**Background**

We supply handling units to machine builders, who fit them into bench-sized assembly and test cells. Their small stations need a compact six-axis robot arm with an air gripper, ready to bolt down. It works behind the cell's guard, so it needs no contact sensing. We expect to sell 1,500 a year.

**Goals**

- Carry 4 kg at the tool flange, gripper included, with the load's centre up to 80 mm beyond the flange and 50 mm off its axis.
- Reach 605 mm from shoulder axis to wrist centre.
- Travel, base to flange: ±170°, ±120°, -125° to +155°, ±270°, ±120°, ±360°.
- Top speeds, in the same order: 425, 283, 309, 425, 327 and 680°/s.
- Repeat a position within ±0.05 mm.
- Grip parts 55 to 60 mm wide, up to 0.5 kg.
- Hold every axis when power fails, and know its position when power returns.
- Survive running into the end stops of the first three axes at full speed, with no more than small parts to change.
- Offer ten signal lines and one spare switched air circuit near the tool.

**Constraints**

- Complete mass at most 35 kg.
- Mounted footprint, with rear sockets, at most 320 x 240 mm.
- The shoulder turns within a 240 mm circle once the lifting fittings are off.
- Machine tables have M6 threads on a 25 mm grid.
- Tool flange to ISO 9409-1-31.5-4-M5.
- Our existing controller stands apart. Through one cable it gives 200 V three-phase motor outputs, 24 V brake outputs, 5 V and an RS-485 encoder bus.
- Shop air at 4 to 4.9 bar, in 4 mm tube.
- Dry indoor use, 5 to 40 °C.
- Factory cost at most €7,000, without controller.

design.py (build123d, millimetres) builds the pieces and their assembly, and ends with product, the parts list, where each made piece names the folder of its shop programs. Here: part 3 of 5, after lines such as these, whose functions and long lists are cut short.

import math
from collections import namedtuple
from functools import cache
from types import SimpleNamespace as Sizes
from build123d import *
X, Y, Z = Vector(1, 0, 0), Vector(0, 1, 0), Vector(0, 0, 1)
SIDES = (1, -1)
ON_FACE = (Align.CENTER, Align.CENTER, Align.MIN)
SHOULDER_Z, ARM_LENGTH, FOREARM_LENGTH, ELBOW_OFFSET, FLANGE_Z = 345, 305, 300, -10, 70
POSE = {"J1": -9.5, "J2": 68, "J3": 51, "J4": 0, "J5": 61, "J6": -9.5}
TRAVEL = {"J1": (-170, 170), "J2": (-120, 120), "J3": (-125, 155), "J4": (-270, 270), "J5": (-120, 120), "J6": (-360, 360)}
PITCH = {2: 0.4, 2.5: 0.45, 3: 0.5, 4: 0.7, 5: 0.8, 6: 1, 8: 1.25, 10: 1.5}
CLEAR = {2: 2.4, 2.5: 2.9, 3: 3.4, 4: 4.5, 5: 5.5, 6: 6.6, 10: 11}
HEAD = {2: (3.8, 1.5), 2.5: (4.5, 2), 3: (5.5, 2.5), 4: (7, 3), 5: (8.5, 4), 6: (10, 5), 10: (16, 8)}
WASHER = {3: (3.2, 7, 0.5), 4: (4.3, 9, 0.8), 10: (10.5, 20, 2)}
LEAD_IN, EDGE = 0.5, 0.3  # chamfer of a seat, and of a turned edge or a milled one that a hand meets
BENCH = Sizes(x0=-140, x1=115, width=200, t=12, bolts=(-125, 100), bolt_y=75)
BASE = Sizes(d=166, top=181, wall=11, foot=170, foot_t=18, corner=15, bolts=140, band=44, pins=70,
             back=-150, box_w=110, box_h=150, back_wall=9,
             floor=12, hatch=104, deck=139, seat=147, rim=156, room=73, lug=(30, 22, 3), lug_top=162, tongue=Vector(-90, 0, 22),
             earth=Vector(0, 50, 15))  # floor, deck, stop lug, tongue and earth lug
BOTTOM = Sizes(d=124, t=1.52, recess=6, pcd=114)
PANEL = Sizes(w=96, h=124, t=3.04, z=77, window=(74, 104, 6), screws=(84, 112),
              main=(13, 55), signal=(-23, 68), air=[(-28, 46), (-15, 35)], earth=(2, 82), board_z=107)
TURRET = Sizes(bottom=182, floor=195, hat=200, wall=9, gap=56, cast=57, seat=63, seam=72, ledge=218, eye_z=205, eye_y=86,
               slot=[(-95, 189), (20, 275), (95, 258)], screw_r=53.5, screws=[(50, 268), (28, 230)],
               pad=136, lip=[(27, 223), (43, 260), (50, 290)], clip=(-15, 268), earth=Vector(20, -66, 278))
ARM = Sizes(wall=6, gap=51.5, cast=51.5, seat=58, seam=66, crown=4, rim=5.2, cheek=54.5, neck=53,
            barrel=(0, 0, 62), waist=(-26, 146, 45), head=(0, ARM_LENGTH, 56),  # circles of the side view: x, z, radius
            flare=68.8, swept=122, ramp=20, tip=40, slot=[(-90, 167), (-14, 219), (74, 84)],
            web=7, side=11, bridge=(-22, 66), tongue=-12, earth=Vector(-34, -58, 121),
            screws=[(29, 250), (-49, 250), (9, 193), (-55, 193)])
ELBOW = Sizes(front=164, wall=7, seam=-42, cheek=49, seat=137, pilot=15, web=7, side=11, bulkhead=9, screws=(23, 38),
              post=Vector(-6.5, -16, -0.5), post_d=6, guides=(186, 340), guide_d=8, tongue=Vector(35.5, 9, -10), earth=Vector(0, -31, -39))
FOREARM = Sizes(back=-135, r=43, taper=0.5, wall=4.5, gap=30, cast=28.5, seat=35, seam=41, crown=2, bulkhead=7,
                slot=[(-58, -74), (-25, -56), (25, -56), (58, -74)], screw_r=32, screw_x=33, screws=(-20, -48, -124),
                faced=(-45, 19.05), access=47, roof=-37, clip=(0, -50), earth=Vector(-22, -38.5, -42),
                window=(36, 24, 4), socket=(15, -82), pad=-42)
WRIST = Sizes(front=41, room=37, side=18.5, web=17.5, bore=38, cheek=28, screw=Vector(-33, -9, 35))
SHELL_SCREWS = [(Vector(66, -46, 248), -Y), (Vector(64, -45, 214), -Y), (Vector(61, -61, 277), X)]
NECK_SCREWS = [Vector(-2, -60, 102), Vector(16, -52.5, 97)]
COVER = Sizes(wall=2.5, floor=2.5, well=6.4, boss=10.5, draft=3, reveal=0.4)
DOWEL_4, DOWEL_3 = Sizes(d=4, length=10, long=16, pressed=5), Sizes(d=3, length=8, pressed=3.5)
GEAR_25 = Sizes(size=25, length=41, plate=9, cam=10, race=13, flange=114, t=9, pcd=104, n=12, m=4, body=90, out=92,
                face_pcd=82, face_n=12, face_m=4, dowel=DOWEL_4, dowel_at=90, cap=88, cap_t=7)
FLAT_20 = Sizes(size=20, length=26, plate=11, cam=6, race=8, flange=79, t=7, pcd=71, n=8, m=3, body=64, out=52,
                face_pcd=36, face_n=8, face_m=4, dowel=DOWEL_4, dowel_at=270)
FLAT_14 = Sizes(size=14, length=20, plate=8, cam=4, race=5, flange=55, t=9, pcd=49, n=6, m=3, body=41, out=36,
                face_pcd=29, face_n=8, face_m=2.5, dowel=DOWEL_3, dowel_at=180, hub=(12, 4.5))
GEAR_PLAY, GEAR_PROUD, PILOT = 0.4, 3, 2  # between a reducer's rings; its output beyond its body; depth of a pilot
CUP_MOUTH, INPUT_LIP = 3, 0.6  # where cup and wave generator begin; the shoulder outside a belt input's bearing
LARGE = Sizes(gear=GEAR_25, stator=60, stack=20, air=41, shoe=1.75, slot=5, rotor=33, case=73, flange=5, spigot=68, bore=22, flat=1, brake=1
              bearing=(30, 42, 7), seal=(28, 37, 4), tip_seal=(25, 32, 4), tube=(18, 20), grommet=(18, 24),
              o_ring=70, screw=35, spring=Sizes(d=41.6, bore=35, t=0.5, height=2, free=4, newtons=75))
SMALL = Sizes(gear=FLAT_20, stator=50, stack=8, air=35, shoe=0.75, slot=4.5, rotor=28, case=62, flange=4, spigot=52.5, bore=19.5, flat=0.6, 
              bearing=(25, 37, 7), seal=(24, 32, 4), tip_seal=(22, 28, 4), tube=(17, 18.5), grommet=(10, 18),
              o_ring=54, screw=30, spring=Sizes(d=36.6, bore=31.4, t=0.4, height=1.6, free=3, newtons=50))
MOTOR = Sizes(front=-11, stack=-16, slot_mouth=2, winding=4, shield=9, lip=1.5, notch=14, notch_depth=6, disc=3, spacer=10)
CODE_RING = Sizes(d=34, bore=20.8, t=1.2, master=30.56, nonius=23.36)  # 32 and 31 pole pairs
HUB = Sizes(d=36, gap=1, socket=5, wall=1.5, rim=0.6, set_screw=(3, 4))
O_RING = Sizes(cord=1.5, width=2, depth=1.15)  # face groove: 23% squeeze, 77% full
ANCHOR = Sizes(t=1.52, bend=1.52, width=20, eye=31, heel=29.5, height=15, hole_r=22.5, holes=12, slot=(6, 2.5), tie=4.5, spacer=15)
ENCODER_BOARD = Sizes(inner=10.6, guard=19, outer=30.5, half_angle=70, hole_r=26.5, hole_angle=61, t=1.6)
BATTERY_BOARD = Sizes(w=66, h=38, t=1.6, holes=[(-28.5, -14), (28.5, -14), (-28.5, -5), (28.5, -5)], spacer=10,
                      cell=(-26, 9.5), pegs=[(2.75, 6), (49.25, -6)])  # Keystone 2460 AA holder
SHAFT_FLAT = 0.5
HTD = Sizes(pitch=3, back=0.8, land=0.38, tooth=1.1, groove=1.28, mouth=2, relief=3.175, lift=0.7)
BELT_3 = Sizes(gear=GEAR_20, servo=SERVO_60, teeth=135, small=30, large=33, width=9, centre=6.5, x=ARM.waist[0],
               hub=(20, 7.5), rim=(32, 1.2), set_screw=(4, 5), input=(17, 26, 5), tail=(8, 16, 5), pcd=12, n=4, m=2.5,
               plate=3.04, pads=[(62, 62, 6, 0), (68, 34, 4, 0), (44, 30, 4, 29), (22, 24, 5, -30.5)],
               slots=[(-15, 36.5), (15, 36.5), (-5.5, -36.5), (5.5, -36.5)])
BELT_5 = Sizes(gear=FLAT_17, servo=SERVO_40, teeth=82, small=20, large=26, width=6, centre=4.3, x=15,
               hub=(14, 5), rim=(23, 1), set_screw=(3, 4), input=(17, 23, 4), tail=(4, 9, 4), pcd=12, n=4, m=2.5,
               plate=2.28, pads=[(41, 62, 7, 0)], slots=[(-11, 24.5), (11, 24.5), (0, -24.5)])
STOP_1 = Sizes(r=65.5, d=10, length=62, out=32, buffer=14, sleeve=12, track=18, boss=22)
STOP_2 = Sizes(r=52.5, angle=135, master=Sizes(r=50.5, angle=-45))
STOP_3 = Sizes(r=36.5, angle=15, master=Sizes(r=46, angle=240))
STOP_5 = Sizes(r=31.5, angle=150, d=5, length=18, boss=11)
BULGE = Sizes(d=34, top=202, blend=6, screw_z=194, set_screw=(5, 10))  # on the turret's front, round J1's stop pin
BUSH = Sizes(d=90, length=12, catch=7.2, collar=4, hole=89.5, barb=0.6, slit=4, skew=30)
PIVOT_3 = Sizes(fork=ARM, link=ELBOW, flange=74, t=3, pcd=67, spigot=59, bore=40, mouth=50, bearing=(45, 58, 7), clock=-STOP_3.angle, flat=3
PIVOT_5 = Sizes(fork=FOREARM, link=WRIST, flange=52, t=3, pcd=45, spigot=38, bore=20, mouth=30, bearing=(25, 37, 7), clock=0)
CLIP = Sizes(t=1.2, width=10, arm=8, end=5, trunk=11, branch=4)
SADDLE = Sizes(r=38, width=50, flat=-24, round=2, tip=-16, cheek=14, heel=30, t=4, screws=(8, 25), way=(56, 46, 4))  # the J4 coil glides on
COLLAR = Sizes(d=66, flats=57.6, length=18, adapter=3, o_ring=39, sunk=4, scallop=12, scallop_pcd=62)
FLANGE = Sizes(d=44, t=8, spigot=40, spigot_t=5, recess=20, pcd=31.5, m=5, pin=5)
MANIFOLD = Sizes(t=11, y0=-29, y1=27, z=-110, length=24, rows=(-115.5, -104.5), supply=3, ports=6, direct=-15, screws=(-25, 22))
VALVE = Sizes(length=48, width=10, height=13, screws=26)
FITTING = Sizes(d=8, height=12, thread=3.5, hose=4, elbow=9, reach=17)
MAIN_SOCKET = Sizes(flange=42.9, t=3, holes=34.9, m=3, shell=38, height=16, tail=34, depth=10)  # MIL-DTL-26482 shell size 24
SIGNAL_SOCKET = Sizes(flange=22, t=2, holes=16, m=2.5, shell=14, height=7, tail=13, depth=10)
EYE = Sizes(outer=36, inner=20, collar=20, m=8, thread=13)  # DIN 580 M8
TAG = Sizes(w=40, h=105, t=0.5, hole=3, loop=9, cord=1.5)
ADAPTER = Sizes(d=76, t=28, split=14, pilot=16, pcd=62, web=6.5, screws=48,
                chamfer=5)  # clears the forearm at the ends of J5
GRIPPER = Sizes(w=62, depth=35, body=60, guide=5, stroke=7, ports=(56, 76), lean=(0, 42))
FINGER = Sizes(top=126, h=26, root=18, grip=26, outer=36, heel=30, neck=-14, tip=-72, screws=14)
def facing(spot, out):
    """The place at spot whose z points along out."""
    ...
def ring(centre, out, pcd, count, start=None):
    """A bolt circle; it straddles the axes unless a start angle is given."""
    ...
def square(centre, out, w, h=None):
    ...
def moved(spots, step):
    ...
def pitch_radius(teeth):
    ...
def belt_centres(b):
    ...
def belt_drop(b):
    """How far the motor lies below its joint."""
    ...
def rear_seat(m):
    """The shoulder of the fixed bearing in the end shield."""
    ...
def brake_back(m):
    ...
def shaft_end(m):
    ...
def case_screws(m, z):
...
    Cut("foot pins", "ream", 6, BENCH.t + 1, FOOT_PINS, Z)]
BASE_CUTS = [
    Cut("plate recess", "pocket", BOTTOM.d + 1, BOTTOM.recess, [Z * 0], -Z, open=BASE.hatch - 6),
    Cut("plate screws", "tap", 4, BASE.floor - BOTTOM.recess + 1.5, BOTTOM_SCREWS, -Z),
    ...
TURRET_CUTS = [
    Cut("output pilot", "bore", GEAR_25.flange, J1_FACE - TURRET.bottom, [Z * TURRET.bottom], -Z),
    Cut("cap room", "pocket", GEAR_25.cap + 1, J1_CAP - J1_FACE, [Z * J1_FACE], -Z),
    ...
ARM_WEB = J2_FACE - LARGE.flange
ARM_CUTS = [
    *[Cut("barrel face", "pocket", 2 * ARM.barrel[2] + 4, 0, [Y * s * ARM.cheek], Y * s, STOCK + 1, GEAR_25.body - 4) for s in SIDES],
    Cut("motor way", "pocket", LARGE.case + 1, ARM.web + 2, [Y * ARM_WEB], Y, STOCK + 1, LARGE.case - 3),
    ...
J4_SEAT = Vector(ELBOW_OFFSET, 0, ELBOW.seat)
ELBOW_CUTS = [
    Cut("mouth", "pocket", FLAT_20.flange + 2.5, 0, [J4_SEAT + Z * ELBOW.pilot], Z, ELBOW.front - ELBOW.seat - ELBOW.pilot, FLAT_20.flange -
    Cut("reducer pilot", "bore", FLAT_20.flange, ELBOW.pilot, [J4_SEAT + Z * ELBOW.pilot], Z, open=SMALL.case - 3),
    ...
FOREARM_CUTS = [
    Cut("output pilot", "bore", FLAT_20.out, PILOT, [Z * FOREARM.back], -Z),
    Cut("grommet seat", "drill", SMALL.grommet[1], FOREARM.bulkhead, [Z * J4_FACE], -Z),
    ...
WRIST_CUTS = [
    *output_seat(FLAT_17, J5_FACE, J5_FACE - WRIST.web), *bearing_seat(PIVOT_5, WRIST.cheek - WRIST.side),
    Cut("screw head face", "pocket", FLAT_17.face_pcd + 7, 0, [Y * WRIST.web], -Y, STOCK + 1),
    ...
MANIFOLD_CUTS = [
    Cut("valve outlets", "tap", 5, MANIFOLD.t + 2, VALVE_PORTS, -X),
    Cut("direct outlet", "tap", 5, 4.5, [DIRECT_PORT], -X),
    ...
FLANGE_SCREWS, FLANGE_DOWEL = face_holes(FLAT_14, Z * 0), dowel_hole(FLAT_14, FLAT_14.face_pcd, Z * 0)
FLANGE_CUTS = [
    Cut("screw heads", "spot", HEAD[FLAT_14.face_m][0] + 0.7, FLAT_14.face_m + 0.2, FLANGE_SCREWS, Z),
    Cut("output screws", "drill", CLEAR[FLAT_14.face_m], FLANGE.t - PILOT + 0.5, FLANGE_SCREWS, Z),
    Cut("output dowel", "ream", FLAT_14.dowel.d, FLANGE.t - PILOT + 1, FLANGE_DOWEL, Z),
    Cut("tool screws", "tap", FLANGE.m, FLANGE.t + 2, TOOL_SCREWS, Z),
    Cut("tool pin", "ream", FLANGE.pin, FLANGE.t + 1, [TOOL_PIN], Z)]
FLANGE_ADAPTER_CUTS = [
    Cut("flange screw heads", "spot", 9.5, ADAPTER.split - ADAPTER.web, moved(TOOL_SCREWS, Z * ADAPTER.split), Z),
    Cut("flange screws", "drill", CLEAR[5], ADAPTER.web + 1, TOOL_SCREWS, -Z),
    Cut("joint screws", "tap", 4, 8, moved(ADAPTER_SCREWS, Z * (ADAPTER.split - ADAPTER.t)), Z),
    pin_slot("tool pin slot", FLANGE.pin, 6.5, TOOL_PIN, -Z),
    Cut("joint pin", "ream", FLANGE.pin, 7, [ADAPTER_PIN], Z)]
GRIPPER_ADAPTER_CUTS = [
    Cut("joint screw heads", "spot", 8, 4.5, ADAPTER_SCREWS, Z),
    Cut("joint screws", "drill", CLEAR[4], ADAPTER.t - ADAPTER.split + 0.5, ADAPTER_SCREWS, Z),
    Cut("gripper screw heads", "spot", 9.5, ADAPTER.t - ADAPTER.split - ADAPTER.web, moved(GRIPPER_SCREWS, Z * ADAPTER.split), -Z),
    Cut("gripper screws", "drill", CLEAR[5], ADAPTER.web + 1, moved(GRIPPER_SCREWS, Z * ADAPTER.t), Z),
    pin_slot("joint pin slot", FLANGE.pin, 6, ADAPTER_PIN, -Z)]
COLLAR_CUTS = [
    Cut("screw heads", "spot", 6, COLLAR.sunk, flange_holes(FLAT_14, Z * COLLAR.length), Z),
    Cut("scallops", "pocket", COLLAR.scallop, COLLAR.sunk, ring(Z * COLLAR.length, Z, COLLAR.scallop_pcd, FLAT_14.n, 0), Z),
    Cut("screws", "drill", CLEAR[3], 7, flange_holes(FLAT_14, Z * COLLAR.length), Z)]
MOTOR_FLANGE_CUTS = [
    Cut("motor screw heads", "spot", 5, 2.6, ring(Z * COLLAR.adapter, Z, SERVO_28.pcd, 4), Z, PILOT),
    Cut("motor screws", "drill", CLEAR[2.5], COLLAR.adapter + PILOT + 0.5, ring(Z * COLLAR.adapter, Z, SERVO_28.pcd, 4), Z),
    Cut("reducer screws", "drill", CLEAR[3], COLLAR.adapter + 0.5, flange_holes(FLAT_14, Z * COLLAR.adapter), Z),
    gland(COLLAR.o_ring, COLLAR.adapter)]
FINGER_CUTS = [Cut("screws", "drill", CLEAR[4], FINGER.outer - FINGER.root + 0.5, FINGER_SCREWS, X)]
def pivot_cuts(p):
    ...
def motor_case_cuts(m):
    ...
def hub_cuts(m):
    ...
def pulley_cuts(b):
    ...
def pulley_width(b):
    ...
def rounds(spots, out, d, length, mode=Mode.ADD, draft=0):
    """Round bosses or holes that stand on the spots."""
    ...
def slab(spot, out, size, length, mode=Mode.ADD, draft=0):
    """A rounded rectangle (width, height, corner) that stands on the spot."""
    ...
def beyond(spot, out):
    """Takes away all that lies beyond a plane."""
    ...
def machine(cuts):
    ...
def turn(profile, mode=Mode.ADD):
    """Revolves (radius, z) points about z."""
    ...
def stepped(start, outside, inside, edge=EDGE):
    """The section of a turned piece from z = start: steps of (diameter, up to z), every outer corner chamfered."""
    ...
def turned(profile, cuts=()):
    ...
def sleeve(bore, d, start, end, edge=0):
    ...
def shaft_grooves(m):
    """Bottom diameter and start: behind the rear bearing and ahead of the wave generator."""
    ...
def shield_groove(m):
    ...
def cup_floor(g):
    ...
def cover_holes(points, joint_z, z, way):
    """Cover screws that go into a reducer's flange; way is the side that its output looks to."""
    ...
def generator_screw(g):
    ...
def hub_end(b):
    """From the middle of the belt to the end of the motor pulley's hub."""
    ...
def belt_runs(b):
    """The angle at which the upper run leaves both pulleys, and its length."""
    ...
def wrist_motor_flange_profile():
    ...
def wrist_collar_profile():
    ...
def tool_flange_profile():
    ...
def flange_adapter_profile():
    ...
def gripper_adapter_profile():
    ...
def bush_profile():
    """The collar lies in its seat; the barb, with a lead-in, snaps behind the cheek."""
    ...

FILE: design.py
def make_wrist_motor_flange():
    return turned(wrist_motor_flange_profile(), MOTOR_FLANGE_CUTS)


def make_wrist_collar():
    with BuildPart() as collar:
        turn(wrist_collar_profile())
        machine(COLLAR_CUTS)
        for s in SIDES:  # the flats pass between the fork's cheeks
            beyond(Y * s * COLLAR.flats / 2, Y * s)
    return collar.part


def make_tool_flange():
    return turned(tool_flange_profile(), FLANGE_CUTS)


def make_flange_adapter():
    return turned(flange_adapter_profile(), FLANGE_ADAPTER_CUTS)


def make_gripper_adapter():
    return turned(gripper_adapter_profile(), GRIPPER_ADAPTER_CUTS)


def make_shoulder_cable_bush():
    """Fingers pinch it in and out; the slit is slanted, so that no wire drops into it."""
    with BuildPart() as liner:
        turn(bush_profile())
        with Locations(Pos(BUSH.d / 2, 0, BUSH.length / 2) * Rot(BUSH.skew, 0, 0)):
            Box(10, BUSH.slit, 3 * BUSH.length, mode=Mode.SUBTRACT)
    return liner.part


GUIDE_Z = ADAPTER.t + GRIPPER.body
FINGER_Z = FINGER.top + FINGER.h / 2
GRIPPER_PORTS = [Vector(-GRIPPER.w / 2, 6, z) for z in GRIPPER.ports]


def make_gripper_body():
    g = GRIPPER
    with BuildPart() as body:
        slab(Z * ADAPTER.t, Z, (g.w, g.depth, 3), g.body)
        rounds(moved(GRIPPER_SCREWS, Z * ADAPTER.t), Z, 5, 10, Mode.SUBTRACT)
        rounds(GRIPPER_PORTS, X, 5, 6, Mode.SUBTRACT)
        rounds([(s * 13, -g.depth / 2, ADAPTER.t + 14) for s in SIDES], Y, 6, g.depth, Mode.SUBTRACT)  # cross holes
        for s in SIDES:  # sensor grooves
            slab((s * g.w / 2, -8, ADAPTER.t), Z, (8, 4, 1.5), g.body, Mode.SUBTRACT)
        slab(Z * GUIDE_Z, Z, (g.w + 1, g.depth + 1, 3), g.guide)
        with Locations((0, 0, GUIDE_Z + 1)):  # T-slot
            Box(100, 20.2, 2.2, align=ON_FACE, mode=Mode.SUBTRACT)
            Box(100, 12.2, g.guide, align=ON_FACE, mode=Mode.SUBTRACT)
    return body.part


def make_gripper_jaw():
    slide, middle = GRIPPER.w / 2 - 2, GRIPPER.w / 4 - 0.5
    with BuildPart() as jaw:
        slab((middle, 0, GUIDE_Z + 1.1), Z, (slide, 20, 0.5), 2)
        slab((middle, 0, GUIDE_Z + 1.1), Z, (slide, 12, 0.5), GRIPPER.guide)
        slab((middle, 0, GUIDE_Z + GRIPPER.guide + 0.1), Z, (slide, GRIPPER.depth - 4, 2), 22)
        slab((FINGER.root - 6, 0, FINGER.top + FINGER.h), -Z, (12, 16, 1), FINGER.h + 14)
        rounds(moved(FINGER_SCREWS, Z * FINGER_Z), -X, 4, FINGER.outer, Mode.SUBTRACT)
    return jaw.part


def finger_outline():
    f = FINGER
    return [(f.outer, f.tip), (f.outer, f.heel), (f.root, f.heel), (f.root, f.neck), (f.grip, f.neck - 8), (f.grip, f.tip)]


def make_finger():
    with BuildPart() as finger:
        with BuildSketch():
            Polygon(*finger_outline(), align=None)
        extrude(amount=FINGER.h / 2, both=True)
        fillet(finger.edges().filter_by(Axis.Z).sort_by_distance((FINGER.grip, FINGER.neck - 8))[0], 8)
        machine(FINGER_CUTS)
    return finger.part


# ---------------------------------------------------------------- plates, sockets and air

def make_bench_plate():
    with BuildPart() as plate:
        slab(X * (BENCH.x0 + BENCH.x1) / 2, -Z, (BENCH.x1 - BENCH.x0, BENCH.width, 6), BENCH.t)
        chamfer(plate.edges().filter_by(Plane.XY), EDGE)
        machine(BENCH_CUTS)
    return plate.part


def make_bottom_plate():
    with BuildPart() as plate:
        with BuildSketch():
            Circle(BOTTOM.d / 2)
            with PolarLocations(BOTTOM.pcd / 2, 4, 45):
                Circle(CLEAR[4] / 2, mode=Mode.SUBTRACT)
        extrude(amount=BOTTOM.t)
    return plate.part


def on_panel(across, z, height=0):
    """The panel is drawn flat, its outer face up."""
    return Vector(across, z - PANEL.z, height)


BOARD_POSTS = [on_panel(-x, PANEL.board_z + y) for x, y in BATTERY_BOARD.holes]


def make_connector_panel():
    with BuildPart() as panel:
        with BuildSketch():
            RectangleRounded(PANEL.w, PANEL.h, 6)
            with GridLocations(PANEL.screws[0], PANEL.screws[1] / 2, 2, 3):
                Circle(CLEAR[4] / 2, mode=Mode.SUBTRACT)
            for socket, at in ((MAIN_SOCKET, PANEL.main), (SIGNAL_SOCKET, PANEL.signal)):
                with Locations(on_panel(*at)):
                    Circle(socket.tail / 2 + 0.25, mode=Mode.SUBTRACT)
                    with GridLocations(socket.holes, socket.holes, 2, 2):
                        Circle(socket.m / 2, mode=Mode.SUBTRACT)
            with Locations(*[on_panel(*at) for at in PANEL.air]):
                Circle(FITTING.d / 2 + 0.2, mode=Mode.SUBTRACT)
            with Locations(on_panel(*PANEL.earth)):
                Circle(CLEAR[4] / 2, mode=Mode.SUBTRACT)
            with Locations(*BOARD_POSTS):
                Circle(CLEAR[3] / 2, mode=Mode.SUBTRACT)
        extrude(amount=PANEL.t)
    return panel.part


def make_battery_board():
    with BuildPart() as board:
        with BuildSketch():
            RectangleRounded(BATTERY_BOARD.w, BATTERY_BOARD.h, 2)
            with Locations(*BATTERY_BOARD.holes):
                Circle(3.2 / 2, mode=Mode.SUBTRACT)
            with Locations(BATTERY_BOARD.cell), Locations(*BATTERY_BOARD.pegs):
                Circle(2.65 / 2, mode=Mode.SUBTRACT)
        extrude(amount=BATTERY_BOARD.t)
    return board.part


def make_socket(s):
    with BuildPart() as socket:
        slab(Z * 0, Z, (s.flange, s.flange, 3), s.t)
        turn(stepped(-s.depth, [(s.tail, 0), (s.shell, s.height)], [(0, s.t + 1), (s.shell - 3, s.height)]))
        rounds(square(Z * 0, Z, s.holes), Z, CLEAR[s.m], s.t, Mode.SUBTRACT)
    return socket.part


def make_socket_cap():
    s = SIGNAL_SOCKET
    with BuildPart() as cap:
        turn(stepped(s.t, [(s.shell + 3.5, s.height + 5)], [(s.shell - 0.4, s.height + 1), (0, s.height + 5)], 0.6))
        rounds(ring(Z * (s.t + 4), Z, s.shell + 4.5, 12), Z, 2, 10, Mode.SUBTRACT)
    return cap.part


def make_manifold():
    m = MANIFOLD
    with BuildPart() as block:
        with Locations((FOREARM.roof, m.y0, m.z)):
            Box(m.t, m.y1 - m.y0, m.length, align=(Align.MIN, Align.MIN, Align.CENTER))
        machine(MANIFOLD_CUTS)
    return block.part


def make_valve():
    v = VALVE
    with BuildPart() as valve:
        slab(Z * 0, Z, (v.length, v.width, 1), v.height)
        for s in SIDES:
            rounds([X * s * v.screws / 2], Z, CLEAR[2], v.height, Mode.SUBTRACT)
            rounds([Vector(s * v.screws / 2, 0, v.height)], -Z, 4.2, 4, Mode.SUBTRACT)
        rounds([X * k * MANIFOLD.ports for k in (-1, 0, 1)], Z, 2, 4, Mode.SUBTRACT)
        rounds([Vector(s * MANIFOLD.ports, 0, v.height) for s in SIDES], -Z, 3, 4, Mode.SUBTRACT)  # exhausts
        slab((-v.length / 2, 0, v.height - 4), X, (6.4, 3.8, 0.3), 3.2, Mode.SUBTRACT)
    return valve.part


def make_air_fitting():
    f = FITTING
    return turned(stepped(-f.thread, [(5, 0), (f.d, f.height - 2.5), (f.d - 2, f.height - 1), (f.d - 0.5, f.height)], [(2.5, 2), (f.hose + 0.1, f.height)], 0.2))


def make_port_plug():
    return turned(stepped(-FITTING.thread, [(5, 0), (FITTING.d, 2.5)], [(0, 0.5), (3, 2.5)]))


def make_air_elbow():
    f = FITTING
    with BuildPart() as elbow:
        turn(stepped(-f.thread, [(5, 0), (f.d + 2, 4), (f.d + 1, f.elbow + 5)], [(2.5, f.elbow), (0, f.elbow + 5)]))
        rounds([Z * f.elbow + X * 2], X, f.d, f.reach - 2)
        rounds([Z * f.elbow], X, f.hose + 0.1, f.reach, Mode.SUBTRACT)
    return elbow.part


def hexagon(z, across, height, bore):
    with BuildSketch(Plane.XY.offset(z)) as section:
        RegularPolygon(across / 2, 6, major_radius=False)
        Circle(bore / 2, mode=Mode.SUBTRACT)
    extrude(section.sketch, height)

def make_bulkhead_union():
    with BuildPart() as union:
        add(sleeve(FITTING.hose + 0.1, FITTING.d, -FITTING.height, FITTING.height, EDGE))
        hexagon(0, 10, 4, FITTING.d - 1)
    return union.part


def make_hexagon_nut(across, height, thread):
    with BuildPart() as nut:
        hexagon(0, across, height, thread)
    return nut.part


def make_grommet(m, length):
    bore, d = m.grommet
    return turned(stepped(0, [(d + 1, length), (d + 4, length + 1.5)], [(bore, length + 1.5)], 0.6))


def make_access_plug():
    d, bead = FOREARM.access, -FOREARM.wall - 1
    return turned(stepped(bead - 1.5, [(d + 2.4, bead), (d + 0.6, 0), (d + 3, 1.5)], [(d - 3, 0), (0, 1.5)], 0.5))


def make_cable_clip(d):
    c = CLIP
    with BuildPart() as clip:
        with BuildSketch(Plane.XZ):
            Rectangle(d / 2 + c.arm + c.end, 2 * c.t, align=Align.MIN)
            with Locations((0, d / 2 + c.t)):
                Circle(d / 2 + c.t)
                Circle(d / 2, mode=Mode.SUBTRACT)
        extrude(amount=c.width / 2, both=True)
        rounds([X * (d / 2 + c.arm)], Z, 4.4, 2 * c.t, Mode.SUBTRACT)
        fillet(clip.edges().filter_by(Axis.Z).group_by(Axis.X)[-1], 4)
    return clip.part


def make_eye_bolt():
    with BuildPart() as bolt:
        turn([(0, -EYE.thread), (EYE.m / 2 - 0.7, -EYE.thread), (EYE.m / 2, 0.7 - EYE.thread), (EYE.m / 2, 0), (EYE.collar / 2, 0), (EYE.collar / 2, 2.7), (2, 6), (0, 6)])
        with Locations(facing(Z * (EYE.outer / 2 + 0.1), Y)):
            Torus((EYE.outer + EYE.inner) / 4, (EYE.outer - EYE.inner) / 4)
    return bolt.part


def make_tag():
    with BuildPart() as tag:
        with BuildSketch() as outline:
            with Locations((0, 8)):
                Rectangle(TAG.w, TAG.h, align=(Align.CENTER, Align.MAX))
            chamfer(outline.vertices().group_by(Axis.Y)[-1], 6)
            Circle(TAG.hole / 2, mode=Mode.SUBTRACT)
        extrude(amount=TAG.t)
    return tag.part


def make_tag_loop():
    with BuildPart() as loop:
        Torus(TAG.loop, TAG.cord / 2)
    return loop.part


def make_screw(m, length, head=True):
    """ISO 4762 or, without a head, ISO 4026."""
    top, key = (m, HEAD[m][1]) if head else (0, m / 2)
    with BuildPart() as screw:
        turn(stepped(-length, [(m, 0)] + [(HEAD[m][0], m)] * head, [(0, top)], m / 10))
        with BuildSketch(Plane.XY.offset(top)):
            RegularPolygon(key / 2, 6, major_radius=False)
        extrude(amount=-0.55 * m, mode=Mode.SUBTRACT)
    return screw.part


def make_earth_stud():
    with BuildPart() as stud:
        rounds([Z * 0], Z, 8, 1)
        rounds(ring(Z * 0, Z, 8, 10), Z, 1, 1, Mode.SUBTRACT)  # toothed lock washer
        add(Pos(0, 0, 1) * make_screw(4, 10))
    return stud.part


def make_washer(m):
    bore, d, t = WASHER[m]
    return sleeve(bore, d, 0, t)


def make_pin(d, length):
    return sleeve(0, d, 0, length, 0.5)


def make_stop_pin(stop):
    """Ground to m6, with the hole for a puller in its outer end, at z = 0."""
    return turned(stepped(-stop.length, [(stop.d + 0.01, 0)], [(0, -stop.d), (stop.d / 2, 0)], LEAD_IN))


# ---------------------------------------------------------------- the arm, put together in the order of assembly

ON_BASE = Pos(0, 0, BENCH.t) * Rot(0, 0, -90)
ON_TURRET = ON_BASE * Rot(0, 0, POSE["J1"])
ON_ARM = ON_TURRET * Pos(0, 0, SHOULDER_Z) * Rot(0, POSE["J2"], 0)
ON_ELBOW = ON_ARM * Pos(0, 0, ARM_LENGTH) * Rot(0, POSE["J3"], 0)
ON_FOREARM = ON_ELBOW * Pos(ELBOW_OFFSET, 0, FOREARM_LENGTH) * Rot(0, 0, POSE["J4"])
ON_WRIST = ON_FOREARM * Rot(0, POSE["J5"], 0)
ON_FLANGE = ON_WRIST * Pos(0, 0, FLANGE_Z) * Rot(0, 0, POSE["J6"])
ON_PANEL = ON_BASE * Plane(PANEL_CENTRE, x_dir=-Y, z_dir=-X).location
AT_J1 = ON_BASE * Pos(0, 0, BASE.seat + LARGE.flange)
AT_J2 = ON_ARM * facing(Y * J2_FACE, Y)
AT_J4 = ON_ELBOW * Pos(J4_SEAT + Z * SMALL.flange) * Rot(0, 0, J4_CLOCK)
AT_SERVO_3 = ON_ARM * facing(motor_spot(ARM, BELT_3, ARM_LENGTH), Y)
AT_SERVO_5 = ON_FOREARM * facing(motor_spot(FOREARM, BELT_5, 0), Y)
AT_SERVO_6 = ON_WRIST * Pos(0, 0, WRIST.front - PILOT)

places, joins, joints, couples = {}, [], [], []
bodies = {name: [] for name in ("base", "turret", "upper arm", "elbow", "forearm", "wrist", "flange")}


def point(frame, spot=(0, 0, 0)):
    return [round(v, 4) for v in (frame * Pos(Vector(spot))).position]


def way(frame, direction):
    return [round(v, 7) for v in (frame * Pos(Vector(direction).normalized())).position - frame.position]


def copy_of(piece, body, place):
    """Places one more copy of a piece on a body, and gives its name."""
    places.setdefault(piece, []).append(place)
    name = f"{piece}-{len(places[piece])}"
    bodies.setdefault(body, []).append(name)
    return name


def put(names, frame=None, side=Z, travel=150):
    names = [names] if isinstance(names, str) else list(names)
    return {"put": names, "from": way(frame, side), "travel": travel} if frame else {"put": names}


def built_aside(name, steps, frame, side=Z, travel=150):
    return [{"group": name, "steps": steps}, put("@" + name, frame, side, travel)]


def fit(piece, body, place, side=Z, into=None, by="press", travel=150):
    """The step that puts a new copy in its place, joined to another if that is named."""
    name = copy_of(piece, body, place)
    if into:
        joins.append([name, into, by])
    return put(name, place, side, travel)


def screws(m, length, body, frame, spots, out, lift=0):
    names = [copy_of(f"Screw M{m}x{length}", body, frame * facing(spot + out * lift, out)) for spot in spots]
    return put(names, frame, out, 200)


def on_washers(m, length, body, frame, spots, out, lift):
    washers = [copy_of(f"Washer M{m}", body, frame * facing(spot + out * lift, out)) for spot in spots]
    return [put(washers, frame, out), screws(m, length, body, frame, spots, out, lift + WASHER[m][2])]


def o_ring(bore, body, face):
    return fit(f"O-ring {bore}x{O_RING.cord}", body, face * Pos(0, 0, -O_RING.depth / 2))


def hinge(name, on, moves, frame, axis=Z, spot=(0, 0, 0)):
    joints.append({"name": name, "type": "hinge", "on": on, "moves": moves, "at": point(frame, spot), "axis": way(frame, axis)})
    if name in TRAVEL:
        joints[-1]["range"] = [end - POSE[name] for end in TRAVEL[name]]


def geared(joint, follower, ratio, generator, flexspline):
    couples.append({"follows": follower, "drive": joint, "ratio": ratio, "between": [generator, flexspline], "unit": True})


def dowel(cuts, name, link, body, frame):
    """The step that presses a dowel into a link."""
    hole = next(cut for cut in cuts if cut.name == name)
    pin = DOWEL_4 if hole.size == DOWEL_4.d else DOWEL_3
    length = pin.long if name == "motor dowel" else pin.length
    return fit(f"Pin {pin.d}x{length}", body, frame * facing(hole.spots[0] - hole.out * pin.pressed, hole.out), into=f"{link}-1")


def built_in_drive(joint, m, link, at, driven, output, ratio, hollow=True):
    """The groups in which a motor and its reducer are built, and tried, on the bench. The harness passes through a hollow one."""
    size, spin, back = "Large" if m is LARGE else "Small", f"{joint} rotor", brake_back(m)

    def level(z):
        return at * Pos(0, 0, z)

    case, stator, windings, shield, brake = [copy_of(f"{size} {piece}", link, at) for piece in ("motor case", "stator", "windings", "end shield", "brake")]
    shaft, rotor, disc, hub = [copy_of(f"{size} {piece}", spin, at) for piece in ("motor shaft", "rotor", "brake disc", "encoder hub")]
    front, rear = [(copy_of(f"{size} bearing inner ring", spin, level(z)), copy_of(f"{size} bearing outer ring", link, level(z))) for z in (MOTOR.front, rear_seat(m))]
    spline, generator, flexspline = copy_of(f"{joint} circular spline", link, at), copy_of(f"{joint} wave generator", spin, at), copy_of(f"{joint} flexspline", driven, output)
    # The wave generator is set in retaining compound: at 5 MPa it holds 61 N m without play (J4: 27), and sees 2.6 (0.7)
    joins.extend([[stator, case, "glue"], [rotor, shaft, "glue"], [generator, shaft, "glue"], [front[0], shaft, "press"], [rear[0], shaft, "press"]])
    hinge(spin, link, spin, at, spot=Z * MOTOR.front)
    geared(joint, spin, ratio, generator, flexspline)
    bearing_ring, generator_ring = [fit(f"{size} shaft ring", spin, level(z), side, shaft, "snap") for (_, z), side in zip(shaft_grooves(m), (-Z, Z))]
    posts = board_screws(back - MOTOR.spacer)
    set_screw = at * facing((m.seal[0] / 2 - m.flat + HUB.set_screw[1], 0, hub_cuts(m)[0].spots[0].Z), X)
    groups = {
        "shaft": [put(shaft), put(rotor, at, -Z)],
        "shield": [put(shield), put(rear, at), fit(f"{size} bore ring", link, level(shield_groove(m)[1]), Z, shield, "snap")],
        "reducer": [put([spline, flexspline]), fit(f"{size} output seal", driven, output * facing(Z * (cup_floor(m.gear) + m.tip_seal[2]), -Z), into=flexspline)],
        # A tube anvil backs the front bearing's inner ring through the empty seal bore; the seal follows, over a sleeve that covers flat and groove
        "drive": [put(case), fit(f"{size} wave washer", link, level(MOTOR.front + m.bearing[2]), -Z), put(front, at, -Z), put([stator, windings], at, -Z),
                  put(f"@{joint} shaft", at, -Z), put(f"@{joint} shield", at, -Z), bearing_ring, put([brake, disc], at, -Z),
                  screws(3, m.screw, link, at, case_screws(m, back), -Z), put(hub, at, -Z), fit("Set screw M%dx%d" % HUB.set_screw, spin, set_screw),
                  fit("Code ring", spin, level(shaft_end(m) - HUB.wall - CODE_RING.t), -Z, hub, "glue"),
                  fit(f"{size} motor seal", link, level(PILOT - m.seal[2]), into=case),
                  o_ring(m.o_ring, link, at), put(generator, at), generator_ring, put(f"@{joint} reducer", at),
                  screws(2.5, 6, link, at, drive_screws(m, motor_case_cuts(m)[-1].depth - m.flange), -Z),
                  put([copy_of("Board spacer", link, at * Pos(post)) for post in posts], at, -Z),
                  fit("Encoder board", link, at * facing(Z * posts[0].Z, -Z)), screws(2.5, 16, link, at, posts, -Z, ENCODER_BOARD.t)]}
    posts = anchor_screws(back - ANCHOR.spacer)
    anchor = copy_of("Cable anchor", link, level(posts[0].Z) * Rot(0, 180, 0))
    if hollow:
        groups = {"anchor": [put(anchor), fit(f"{size} tube bush", link, at, into=anchor)], **groups}
        groups["reducer"] += [fit(f"{size} cable tube", driven, output, -Z, flexspline)]
    groups["drive"] += [put([copy_of("Anchor spacer", link, at * Pos(post)) for post in posts], at, -Z),
                        put(f"@{joint} anchor" if hollow else anchor, at, -Z), screws(2.5, 20, link, at, posts, -Z, ANCHOR.t)]
    return [{"group": f"{joint} {name}", "steps": steps} for name, steps in groups.items()]


def servo(joint, link, at, turned_by=0):
    hinge(f"{joint} rotor", link, f"{joint} rotor", at)
    return [copy_of(f"{joint} {part}", link, at) for part in ("motor", "brake", "encoder")] + [copy_of(f"{joint} rotor", f"{joint} rotor", at * Rot(0, 0, turned_by))]


def belt_drive(joint, b, sizes, link, frame, z, driven, inner, web, at, ratio, lengths):
    """Reducer, motor and belt in a fork's drive cheek; lengths are those of the flange, output, pulley and plate screws."""
    g, s, rim = b.gear, b.servo, sizes.seam - sizes.seat
    (angle, run), heading = belt_runs(b), math.degrees(math.atan2(-belt_drop(b), -b.x))
    belt = at * Pos(0, 0, rim + b.centre) * Rot(0, 0, heading)
    small = belt * Pos(0, 0, -hub_end(b)) * Rot(0, 0, angle)
    large = belt * Pos(belt_centres(b), 0, -pulley_width(b) / 2) * Rot(0, 0, angle + math.degrees(run / pitch_radius(b.large)))
    gear = frame * facing((0, sizes.seam, z), -Y)
    unit = [copy_of(f"{joint} circular spline", link, gear),
            copy_of(f"{joint} wave generator", f"{joint} input", large * facing(-Z * HTD.lift, -Z)),
            copy_of(f"{joint} flexspline", driven, inner * facing(Y * sizes.seam, -Y))]
    hinge(f"{joint} input", link, f"{joint} input", large)
    geared(joint, f"{joint} input", ratio, *unit[1:])
    for bearing, seat, holder in (("input", INPUT_LIP, link), ("tail", cup_floor(g), driven)):
        unit += [copy_of(f"{joint} {bearing} bearing {side} ring", body, gear * Pos(0, 0, seat)) for side, body in (("inner", f"{joint} input"), ("outer", holder))]
    name = driven.capitalize()
    couples.append({"follows": f"{joint} rotor", "drive": f"{joint} input", "between": [f"{joint} motor pulley-1", f"{name} pulley-1"], "belt": f"{joint} belt-1"})
    set_screw = small * facing((s.shaft / 2 - SHAFT_FLAT + b.set_screw[1], 0, b.hub[1] / 2), X)
    motor = [put(servo(joint, link, at, heading + angle)), fit(f"{joint} motor pulley", f"{joint} rotor", small),
             fit("Set screw M%dx%d" % b.set_screw, f"{joint} rotor", set_screw), fit(f"{name} motor plate", link, at),
             screws(s.m, lengths[3], link, at, ring(Z * b.plate, Z, s.pcd, 4), Z)]
    return [put(unit, frame, Y), screws(g.m, lengths[0], link, frame, flange_holes(g, (0, sizes.seam - g.m, z), Y), Y),
            screws(g.face_m, lengths[1], driven, inner, face_holes(g, Y * web, Y), -Y),
            *built_aside(f"{joint} motor", motor, at), *on_washers(s.m, lengths[3], link, frame, plate_screws(sizes, b, z), Y, b.plate),
            fit(f"{name} pulley", f"{joint} input", large), screws(b.m, lengths[2], f"{joint} input", large, pulley_cuts(b)[0].spots, Z, -b.m - 0.2),
            {"put": [copy_of(f"{joint} belt", link, belt)], "in_place": "wound"}]  # slipped over the pulleys, then tightened by the plate


def dog_steps(fork, stop, link, frame, z):
    dog = frame * dog_place(fork, stop, z)
    return [fit("Stop dog", link, dog), screws(4, 12, link, dog, DOG_SCREWS, Z)]


def pad_steps(joint, stop, fork, link, casting, frame):
    return [fit("Stop pad", link, frame * pad, into=f"{casting}-1") for pad in pad_places(joint, stop, fork)]


def pivot_steps(p, piece, bearing, link, frame, z, driven, inner):
    """The second bearing is pressed onto its pivot on the bench, and goes in and out through the cheek with it."""
    seat, pivot = inner * facing(-Y * p.link.cheek, Y), frame * facing((0, -p.fork.seat, z), -Y) * Rot(0, 0, p.clock)
    journal, rings = copy_of(piece, link, pivot), [copy_of(f"{bearing} inner ring", link, seat), copy_of(f"{bearing} outer ring", driven, seat)]
    joins.append([rings[0], journal, "press"])
    return [*built_aside(piece.lower(), [put(journal), put(rings, seat)], pivot), screws(3, 8, link, pivot, pivot_cuts(p)[0].spots, Z)]


def cable_side(sizes, link, frame, clip):
    """Harness clip and earth screw in a fork's cable cheek."""
    return [fit(f"Cable clip {clip}", link, frame * facing((sizes.clip[0], -sizes.seat, sizes.clip[1]), -Y)),
            *on_washers(4, 8, link, frame, [clip_screw(sizes, clip)], -Y, 2 * CLIP.t), fit("Earth stud", link, frame * facing(sizes.earth, -Y))]


def shoulder_steps():
    """Turret and upper arm, with the drives of J1 and J2, go onto the base as one."""
    t = ON_TURRET
    drives = (built_in_drive("J1", LARGE, "base", AT_J1, "turret", AT_J1 * Rot(0, 0, POSE["J1"]), -80)
              + built_in_drive("J2", LARGE, "upper arm", AT_J2, "turret", t * facing((0, J2_FACE, SHOULDER_Z), Y), 120, hollow=False))
    grommet, stop_pin = copy_of("Large grommet", "turret", t * Pos(0, 0, J1_CAP)), t * Pos(STOP_PIN - Z * STOP_1.out)
    arm = [put(copy_of("Upper arm", "upper arm", ON_ARM)), dowel(ARM_CUTS, "motor dowel", "Upper arm", "upper arm", ON_ARM),
           *pad_steps("J2", STOP_2, TURRET, "upper arm", "Upper arm", ON_ARM), screws(3, 6, "upper arm", ON_ARM, NECK_SCREWS, -Y)]
    joins.append([grommet, "Turret-1", "press"])
    shoulder = [put(copy_of("Turret", "turret", t)),
                {"put": [grommet], "path": [[0, 0, 35], [150 * v for v in way(t, -Y)]]},
                *[dowel(TURRET_CUTS, name, "Turret", "turret", t) for name in ("output dowel", "cheek dowel")],
                fit("Turret stop pin", "turret", stop_pin, -Z),
                fit("Set screw M%dx%d" % BULGE.set_screw, "turret", t * facing((STOP_1.r + STOP_1.d / 2 + BULGE.set_screw[1], 0, BULGE.screw_z), X)),
                fit("Stop buffer", "turret", stop_pin, -Z, "Turret stop pin-1"),
                *[screws(3, 6, "turret", t, [spot], out) for spot, out in SHELL_SCREWS],
                *built_aside("upper arm", arm, ON_ARM), put("@J2 drive", AT_J2, travel=200),
                screws(4, 16, "turret", t, flange_holes(GEAR_25, (0, TURRET.seam, SHOULDER_Z), Y), Y),
                screws(4, 20, "upper arm", ON_ARM, face_holes(GEAR_25, Y * (ARM_WEB - ARM.web), Y), -Y),
                fit("Shoulder cable bush", "turret", t * facing((0, -TURRET.seat, SHOULDER_Z), Y), -Z, "Turret-1", "snap"),
                *dog_steps(TURRET, STOP_2, "turret", t, SHOULDER_Z), *cable_side(TURRET, "turret", t, CLIP.trunk),
                put("@J1 drive", AT_J1, -Z), screws(4, 16, "turret", t, flange_holes(GEAR_25, Z * J1_FACE), -Z, GEAR_25.t)]
    return [put(copy_of("Base", "base", ON_BASE)), dowel(BASE_CUTS, "motor dowel", "Base", "base", ON_BASE), *drives,
            *built_aside("shoulder", shoulder, ON_BASE, travel=200), screws(4, 20, "base", ON_BASE, face_holes(GEAR_25, Z * BASE.deck), -Z)]


def elbow_steps():
    housing = [put(copy_of("Elbow housing", "elbow", ON_ELBOW)), *pad_steps("J3", STOP_3, ARM, "elbow", "Elbow housing", ON_ELBOW),
               *[dowel(ELBOW_CUTS, name, "Elbow housing", "elbow", ON_ELBOW) for name in ("output dowel", "motor dowel")]]
    return [dowel(ARM_CUTS, "cheek dowel", "Upper arm", "upper arm", ON_ARM), *built_aside("elbow housing", housing, ON_ELBOW),
            *belt_drive("J3", BELT_3, ARM, "upper arm", ON_ARM, ARM_LENGTH, "elbow", ON_ELBOW, J3_FACE - ELBOW.web, AT_SERVO_3, -100, (12, 14, 16, 10)),
            *pivot_steps(PIVOT_3, "Elbow pivot", "Elbow bearing", "upper arm", ON_ARM, ARM_LENGTH, "elbow", ON_ELBOW),
            *dog_steps(ARM, STOP_3, "upper arm", ON_ARM, ARM_LENGTH),
            fit("Earth stud", "upper arm", ON_ARM * facing(ARM.earth, -Y)), fit("Earth stud", "elbow", ON_ELBOW * facing(ELBOW.earth, -Z)),
            *built_in_drive("J4", SMALL, "elbow", AT_J4, "forearm", ON_FOREARM * Pos(0, 0, J4_FACE - FLAT_20.length), -80),
            put("@J4 drive", AT_J4, travel=250), screws(3, 20, "elbow", AT_J4, flange_holes(FLAT_20, Z * FLAT_20.t), Z)]


def socket_steps(piece, s, body, place, length):
    return [fit(piece, body, place), screws(s.m, length, body, place, square(Z * s.t, Z, s.holes), Z)]


def forearm_steps():
    f = ON_FOREARM
    valves = [put(copy_of("Manifold", "forearm", f)), *[fit("Valve", "forearm", f * facing(seat, X)) for seat in VALVE_SEATS],
              screws(2, 12, "forearm", f, VALVE_SCREWS, X, VALVE.height - 4), *[fit("Air fitting", "forearm", f * Pos(inlet)) for inlet in INLETS]]
    pinned = [put(copy_of("Forearm", "forearm", f)), dowel(FOREARM_CUTS, "output dowel", "Forearm", "forearm", f)]
    return [*built_aside("forearm", pinned, f), screws(4, 14, "forearm", f, face_holes(FLAT_20, Z * (FOREARM.back + FOREARM.bulkhead)), Z),
            {"group": "valves", "steps": valves}, {"put": ["@valves"], "path": [[12 * v for v in way(f, X)], [120 * v for v in way(f, -Y)]]},
            screws(3, 8, "forearm", f, MANIFOLD_SCREWS, -X, 3),
            *[fit("Air fitting", "forearm", f * facing(port, -X)) for port in VALVE_PORTS[:2]],
            *[fit("Port plug", "forearm", f * facing(port, -X)) for port in (*VALVE_PORTS[2:], DIRECT_PORT)],
            *socket_steps("Signal socket", SIGNAL_SOCKET, "forearm", f * facing(USER_SOCKET, -X), 6),
            fit("Socket cap", "forearm", f * facing(USER_SOCKET, -X), into="Signal socket-1"),
            fit("Small grommet", "forearm", f * Pos(0, 0, J4_FACE), into="Forearm-1"),  # closed round the harness once that is threaded
            fit("Access plug", "forearm", f * Pos(0, 0, FOREARM.slot[1][1]), into="Forearm-1"),
            fit("Cable saddle", "elbow", ON_ELBOW, -Z), screws(3, 10, "elbow", ON_ELBOW, SADDLE_SCREWS, -Z, SADDLE.t)]


def wrist_steps():
    w, front = ON_WRIST, ON_WRIST * Pos(0, 0, WRIST.front)
    gear = front * Pos(0, 0, COLLAR.adapter)
    unit = [copy_of("J6 circular spline", "wrist", gear), copy_of("J6 wave generator", "J6 rotor", gear),
            copy_of("J6 flexspline", "flange", gear * Rot(0, 0, POSE["J6"]))]
    geared("J6", "J6 rotor", -50, *unit[1:])
    motor = [put(servo("J6", "wrist", AT_SERVO_6)), fit("Wrist motor flange", "wrist", front),
             screws(2.5, 6, "wrist", front, MOTOR_FLANGE_CUTS[0].spots, Z, -MOTOR_FLANGE_CUTS[0].depth),  # face and screws are set in sealant
             o_ring(COLLAR.o_ring, "wrist", gear), put(unit[1], w),
             fit("Set screw M%dx%d" % HUB.set_screw, "J6 rotor", gear * facing(generator_screw(FLAT_14), X))]
    flange = [put(copy_of("Tool flange", "flange", ON_FLANGE)),
              fit("Pin 3x8", "flange", ON_FLANGE * facing(FLANGE_DOWEL[0] + Z * (PILOT - FLANGE.t + DOWEL_3.pressed), -Z), into="Tool flange-1"),
              fit("Pin 5x12", "flange", ON_FLANGE * Pos(TOOL_PIN - Z * 6), into="Tool flange-1")]  # pressed in on the bench, which spares J6's bearing
    return [dowel(FOREARM_CUTS, "cheek dowel", "Forearm", "forearm", ON_FOREARM), put(copy_of("Wrist body", "wrist", w), ON_FOREARM),
            dowel(WRIST_CUTS, "output dowel", "Wrist body", "wrist", w), screws(3, 6, "wrist", w, [WRIST.screw], -X),
            *belt_drive("J5", BELT_5, FOREARM, "forearm", ON_FOREARM, 0, "wrist", w, WRIST.web, AT_SERVO_5, -80, (8, 8, 10, 8)),
            *pivot_steps(PIVOT_5, "Wrist pivot", "Pivot bearing", "forearm", ON_FOREARM, 0, "wrist", w),
            fit("Stop pin 5x18", "forearm", ON_FOREARM * facing(stop_spot(STOP_5, -FOREARM.seam, 0), -Y), into="Forearm-1", by="glue"),
            *cable_side(FOREARM, "forearm", ON_FOREARM, CLIP.branch),
            *built_aside("J6 motor", motor, w), put(unit[::2], w), fit("Wrist collar", "wrist", front),
            screws(3, 20, "wrist", front, COLLAR_CUTS[0].spots, Z, -COLLAR_CUTS[0].depth),
            *built_aside("tool flange", flange, ON_FLANGE), screws(FLAT_14.face_m, 8, "flange", ON_FLANGE, FLANGE_SCREWS, Z, -FLANGE_CUTS[0].depth)]


def panel_steps():
    p, b = ON_PANEL, BATTERY_BOARD
    unions = [p * Pos(on_panel(*at, PANEL.t)) for at in PANEL.air]
    panel = [put(copy_of("Connector panel", "base", p)), fit("Earth stud", "base", p * facing(on_panel(*PANEL.earth), -Z)),
             fit("Nut M4", "base", p * Pos(on_panel(*PANEL.earth, PANEL.t))),
             *[fit("Bulkhead union", "base", union) for union in unions],
             *[fit("Union nut", "base", union * facing(-Z * PANEL.t, -Z)) for union in unions],
             *socket_steps("Main socket", MAIN_SOCKET, "base", p * Pos(on_panel(*PANEL.main, PANEL.t)), 6),
             *socket_steps("Signal socket", SIGNAL_SOCKET, "base", p * Pos(on_panel(*PANEL.signal, PANEL.t)), 6),
             put([copy_of("Board post", "base", p * facing(post, -Z)) for post in BOARD_POSTS], p, -Z), screws(3, 6, "base", p, BOARD_POSTS, Z, PANEL.t),
             fit("Battery board", "base", p * Pos(on_panel(0, PANEL.board_z, -b.spacer)) * Rot(0, 180, 0)),
             screws(3, 6, "base", p, BOARD_POSTS, -Z, b.spacer + b.t)]
    return [*built_aside("panel", panel, p), screws(4, 10, "base", ON_BASE, PANEL_SCREWS, -X, PANEL.t), fit("Earth stud", "base", ON_BASE * facing(BASE.earth, -Z))]


def eye_bolt_steps(s, tag):
    """A lifting eye. Its card tag dangles on a loop and brushes over the connector box; both are meant to come off on site."""
    seat = Vector(0, s * TURRET.eye_y, TURRET.eye_z)
    loop = seat + Y * s * EYE.outer / 2 - Z * (EYE.inner / 2 + TAG.loop - TAG.cord / 2 - 0.1)
    hole = loop - Z * (TAG.loop + (TAG.hole - TAG.cord) / 2 - 0.1)
    hinge(tag, "turret", tag, ON_TURRET, X, loop - Z * TAG.loop)
    joints[-1]["slack"] = True
    bolt = copy_of("Eye bolt", "turret", ON_TURRET * facing(seat, Y * s) * Rot(0, 0, 90))
    card, cord = copy_of("Tag", tag, ON_TURRET * facing(hole - X * TAG.t / 2, X)), copy_of("Tag loop", "turret", ON_TURRET * facing(loop, Y))
    joins.append([cord, bolt, "linked"])
    return [put(bolt, ON_TURRET, Y * s), put(card, ON_TURRET, Y * s), {"put": [cord], "in_place": "threaded"}]


def cover_steps():
    steps = []
    for s, about in ((1, Rot(0, 0, 0)), (-1, Rot(0, 0, 180))):
        for piece, body, frame, turned_by, points, seam in (
                ("Shoulder cover", "turret", ON_TURRET, about, SHOULDER_SCREWS, TURRET.seam),
                ("Arm belt cover" if s > 0 else "Arm cable cover", "upper arm", ON_ARM, Rot(0, 0, 0), ARM_SCREWS, ARM.seam),
                ("Forearm belt cover" if s > 0 else "Forearm cover", "forearm", ON_FOREARM, about, FOREARM_BELT_SCREWS if s > 0 else FOREARM_SCREWS, FOREARM.seam)):
            steps += [put(copy_of(piece, body, frame * turned_by), frame, Y * s), screws(3, 8, body, frame, on_side(points, s * seam), Y * s, COVER.floor)]
        steps += eye_bolt_steps(s, "left tag" if s > 0 else "right tag")
    return steps + [fit("Elbow cover", "elbow", ON_ELBOW, -Z), screws(3, 8, "elbow", ON_ELBOW, ELBOW_SCREWS, -Z, COVER.floor),
                    fit("Bottom plate", "base", ON_BASE * facing(Z * BOTTOM.recess, -Z)), screws(4, 8, "base", ON_BASE, BOTTOM_SCREWS, -Z, BOTTOM.t)]


GRIPPER_ELBOWS = [ON_FLANGE * Plane(port, x_dir=(-Z).rotate(Axis.X, lean), z_dir=-X).location for port, lean in zip(GRIPPER_PORTS, GRIPPER.lean)]

def site_steps():
    """Onto the bench plate; then the gripper."""
    f = ON_FLANGE
    bench = [put(copy_of("Bench plate", "base", ON_BASE)), *[fit("Pin 6x16", "base", ON_BASE * Pos(pin - Z * 10), into="Bench plate-1") for pin in FOOT_PINS]]
    jaws = {"far jaw": 1, "near jaw": -1}
    unit = [copy_of("Gripper body", "flange", f)] + [copy_of("Gripper jaw", jaw, f * Rot(0, 0, 90 - 90 * s)) for jaw, s in jaws.items()]
    bolts = [{"put": [copy_of(piece, "base", ON_BASE * Pos(spot + Z * lift))], "path": [[0, 0, 35], [100 * v for v in way(ON_BASE, Y * spot.Y)]]}
             for spot in FOOT_BOLTS for piece, lift in (("Washer M10", 0), ("Screw M10x30", WASHER[10][2]))]
    gripper = [put(unit), *[fit("Air elbow", "flange", elbow) for elbow in GRIPPER_ELBOWS], fit("Gripper adapter", "flange", f, -Z),
               screws(5, 16, "flange", f, moved(GRIPPER_SCREWS, Z * ADAPTER.t), -Z, ADAPTER.web)]
    steps = [*built_aside("bench plate", bench, ON_BASE, -Z), *bolts,
             fit("Flange adapter", "flange", f), screws(5, 12, "flange", f, TOOL_SCREWS, Z, ADAPTER.web),
             fit("Pin 5x12", "flange", f * Pos(ADAPTER_PIN - Z * 7), into="Flange adapter-1"),
             *built_aside("gripper", gripper, f, travel=60), screws(4, 16, "flange", f, ADAPTER_SCREWS, Z, -GRIPPER_ADAPTER_CUTS[0].depth)]
    for jaw, s in jaws.items():
        finger = f * Pos(0, 0, FINGER_Z) * Rot(0, 90 - 90 * s, 0)
        steps += [fit("Finger", jaw, finger, X), screws(4, 25, jaw, finger, FINGER_SCREWS, X)]
        joints.append({"name": jaw, "type": "slide", "on": "flange", "moves": jaw, "at": point(f, (s * GRIPPER.w / 4, 0, GUIDE_Z + 2)),
                       "axis": way(f, X * s), "range": [0, GRIPPER.stroke]})
    return steps


def copies(piece, shape):
    return [place * shape for place in places[piece]]


# ---------------------------------------------------------------- pieces: what is made and what is bought

WHITE, BLACK = "#f1eee8 paint", "#18181a paint"
# The foundry solution treats, quenches and ages the links to T6 before they are machined
MADE = [("aluminium A356", WHITE, ["Base", "Turret", "Upper arm", "Elbow housing", "Forearm"]),
        ("aluminium A356", BLACK, ["Wrist body"]),
        ("aluminium A380", WHITE, ["Shoulder cover", "Arm belt cover", "Arm cable cover", "Forearm cover", "Forearm belt cover", "Elbow cover"]),
        ("aluminium 6061-T6", "aluminium", ["Large motor case", "Small motor case", "Elbow pulley", "Wrist pulley", "Wrist motor flange",
                                            "Manifold", "Flange adapter", "Gripper adapter", "Bench plate"]),
        ("aluminium 6061-T6", BLACK, ["Wrist collar"]),
        ("alloy steel 42CrMo4", "bright steel", ["Large motor shaft", "Small motor shaft"]),
        ("alloy steel 42CrMo4", "blackened steel", ["Stop dog", "Turret stop pin"]),
        ("steel C45", "blackened steel", ["Large end shield", "Small end shield", "Elbow pivot", "Wrist pivot", "Tool flange", "Large encoder hub", "Small encoder hub"]),
        ("stainless steel 304", "bright steel", ["Large cable tube", "Small cable tube"]),
        ("steel DC01", "zinc steel", ["Connector panel", "Bottom plate", "Elbow motor plate", "Wrist motor plate", "Cable anchor"]),
        ("acetal (POM)", "white plastic", ["Large tube bush", "Small tube bush", "Shoulder cable bush", "Cable saddle", "Stop pad", "Finger"]),
        ("FR4", "green", ["Encoder board", "Battery board"]),
        ("card", "#dcd98a plastic", ["Tag"])]


def threads(m, spots, inward, depth, male=False, pitch=None):
    return [{"male": male, "d": m, "pitch": pitch or PITCH[m], "from": list(Vector(spot)), "to": list(Vector(spot) + inward * depth)} for spot in spots]


def bought(name, material, finish, grams, tapped=(), **more):
    return {"bought": name, "material": material, "finish": finish, "grams": grams, **({"threads": list(tapped)} if tapped else {}), **more}


J3_COVER_HOLES, J5_COVER_HOLES = cover_holes(ARM_SCREWS[:2], ARM_LENGTH, 0, -1), cover_holes(FOREARM_BELT_SCREWS[:2], 0, 0, -1)
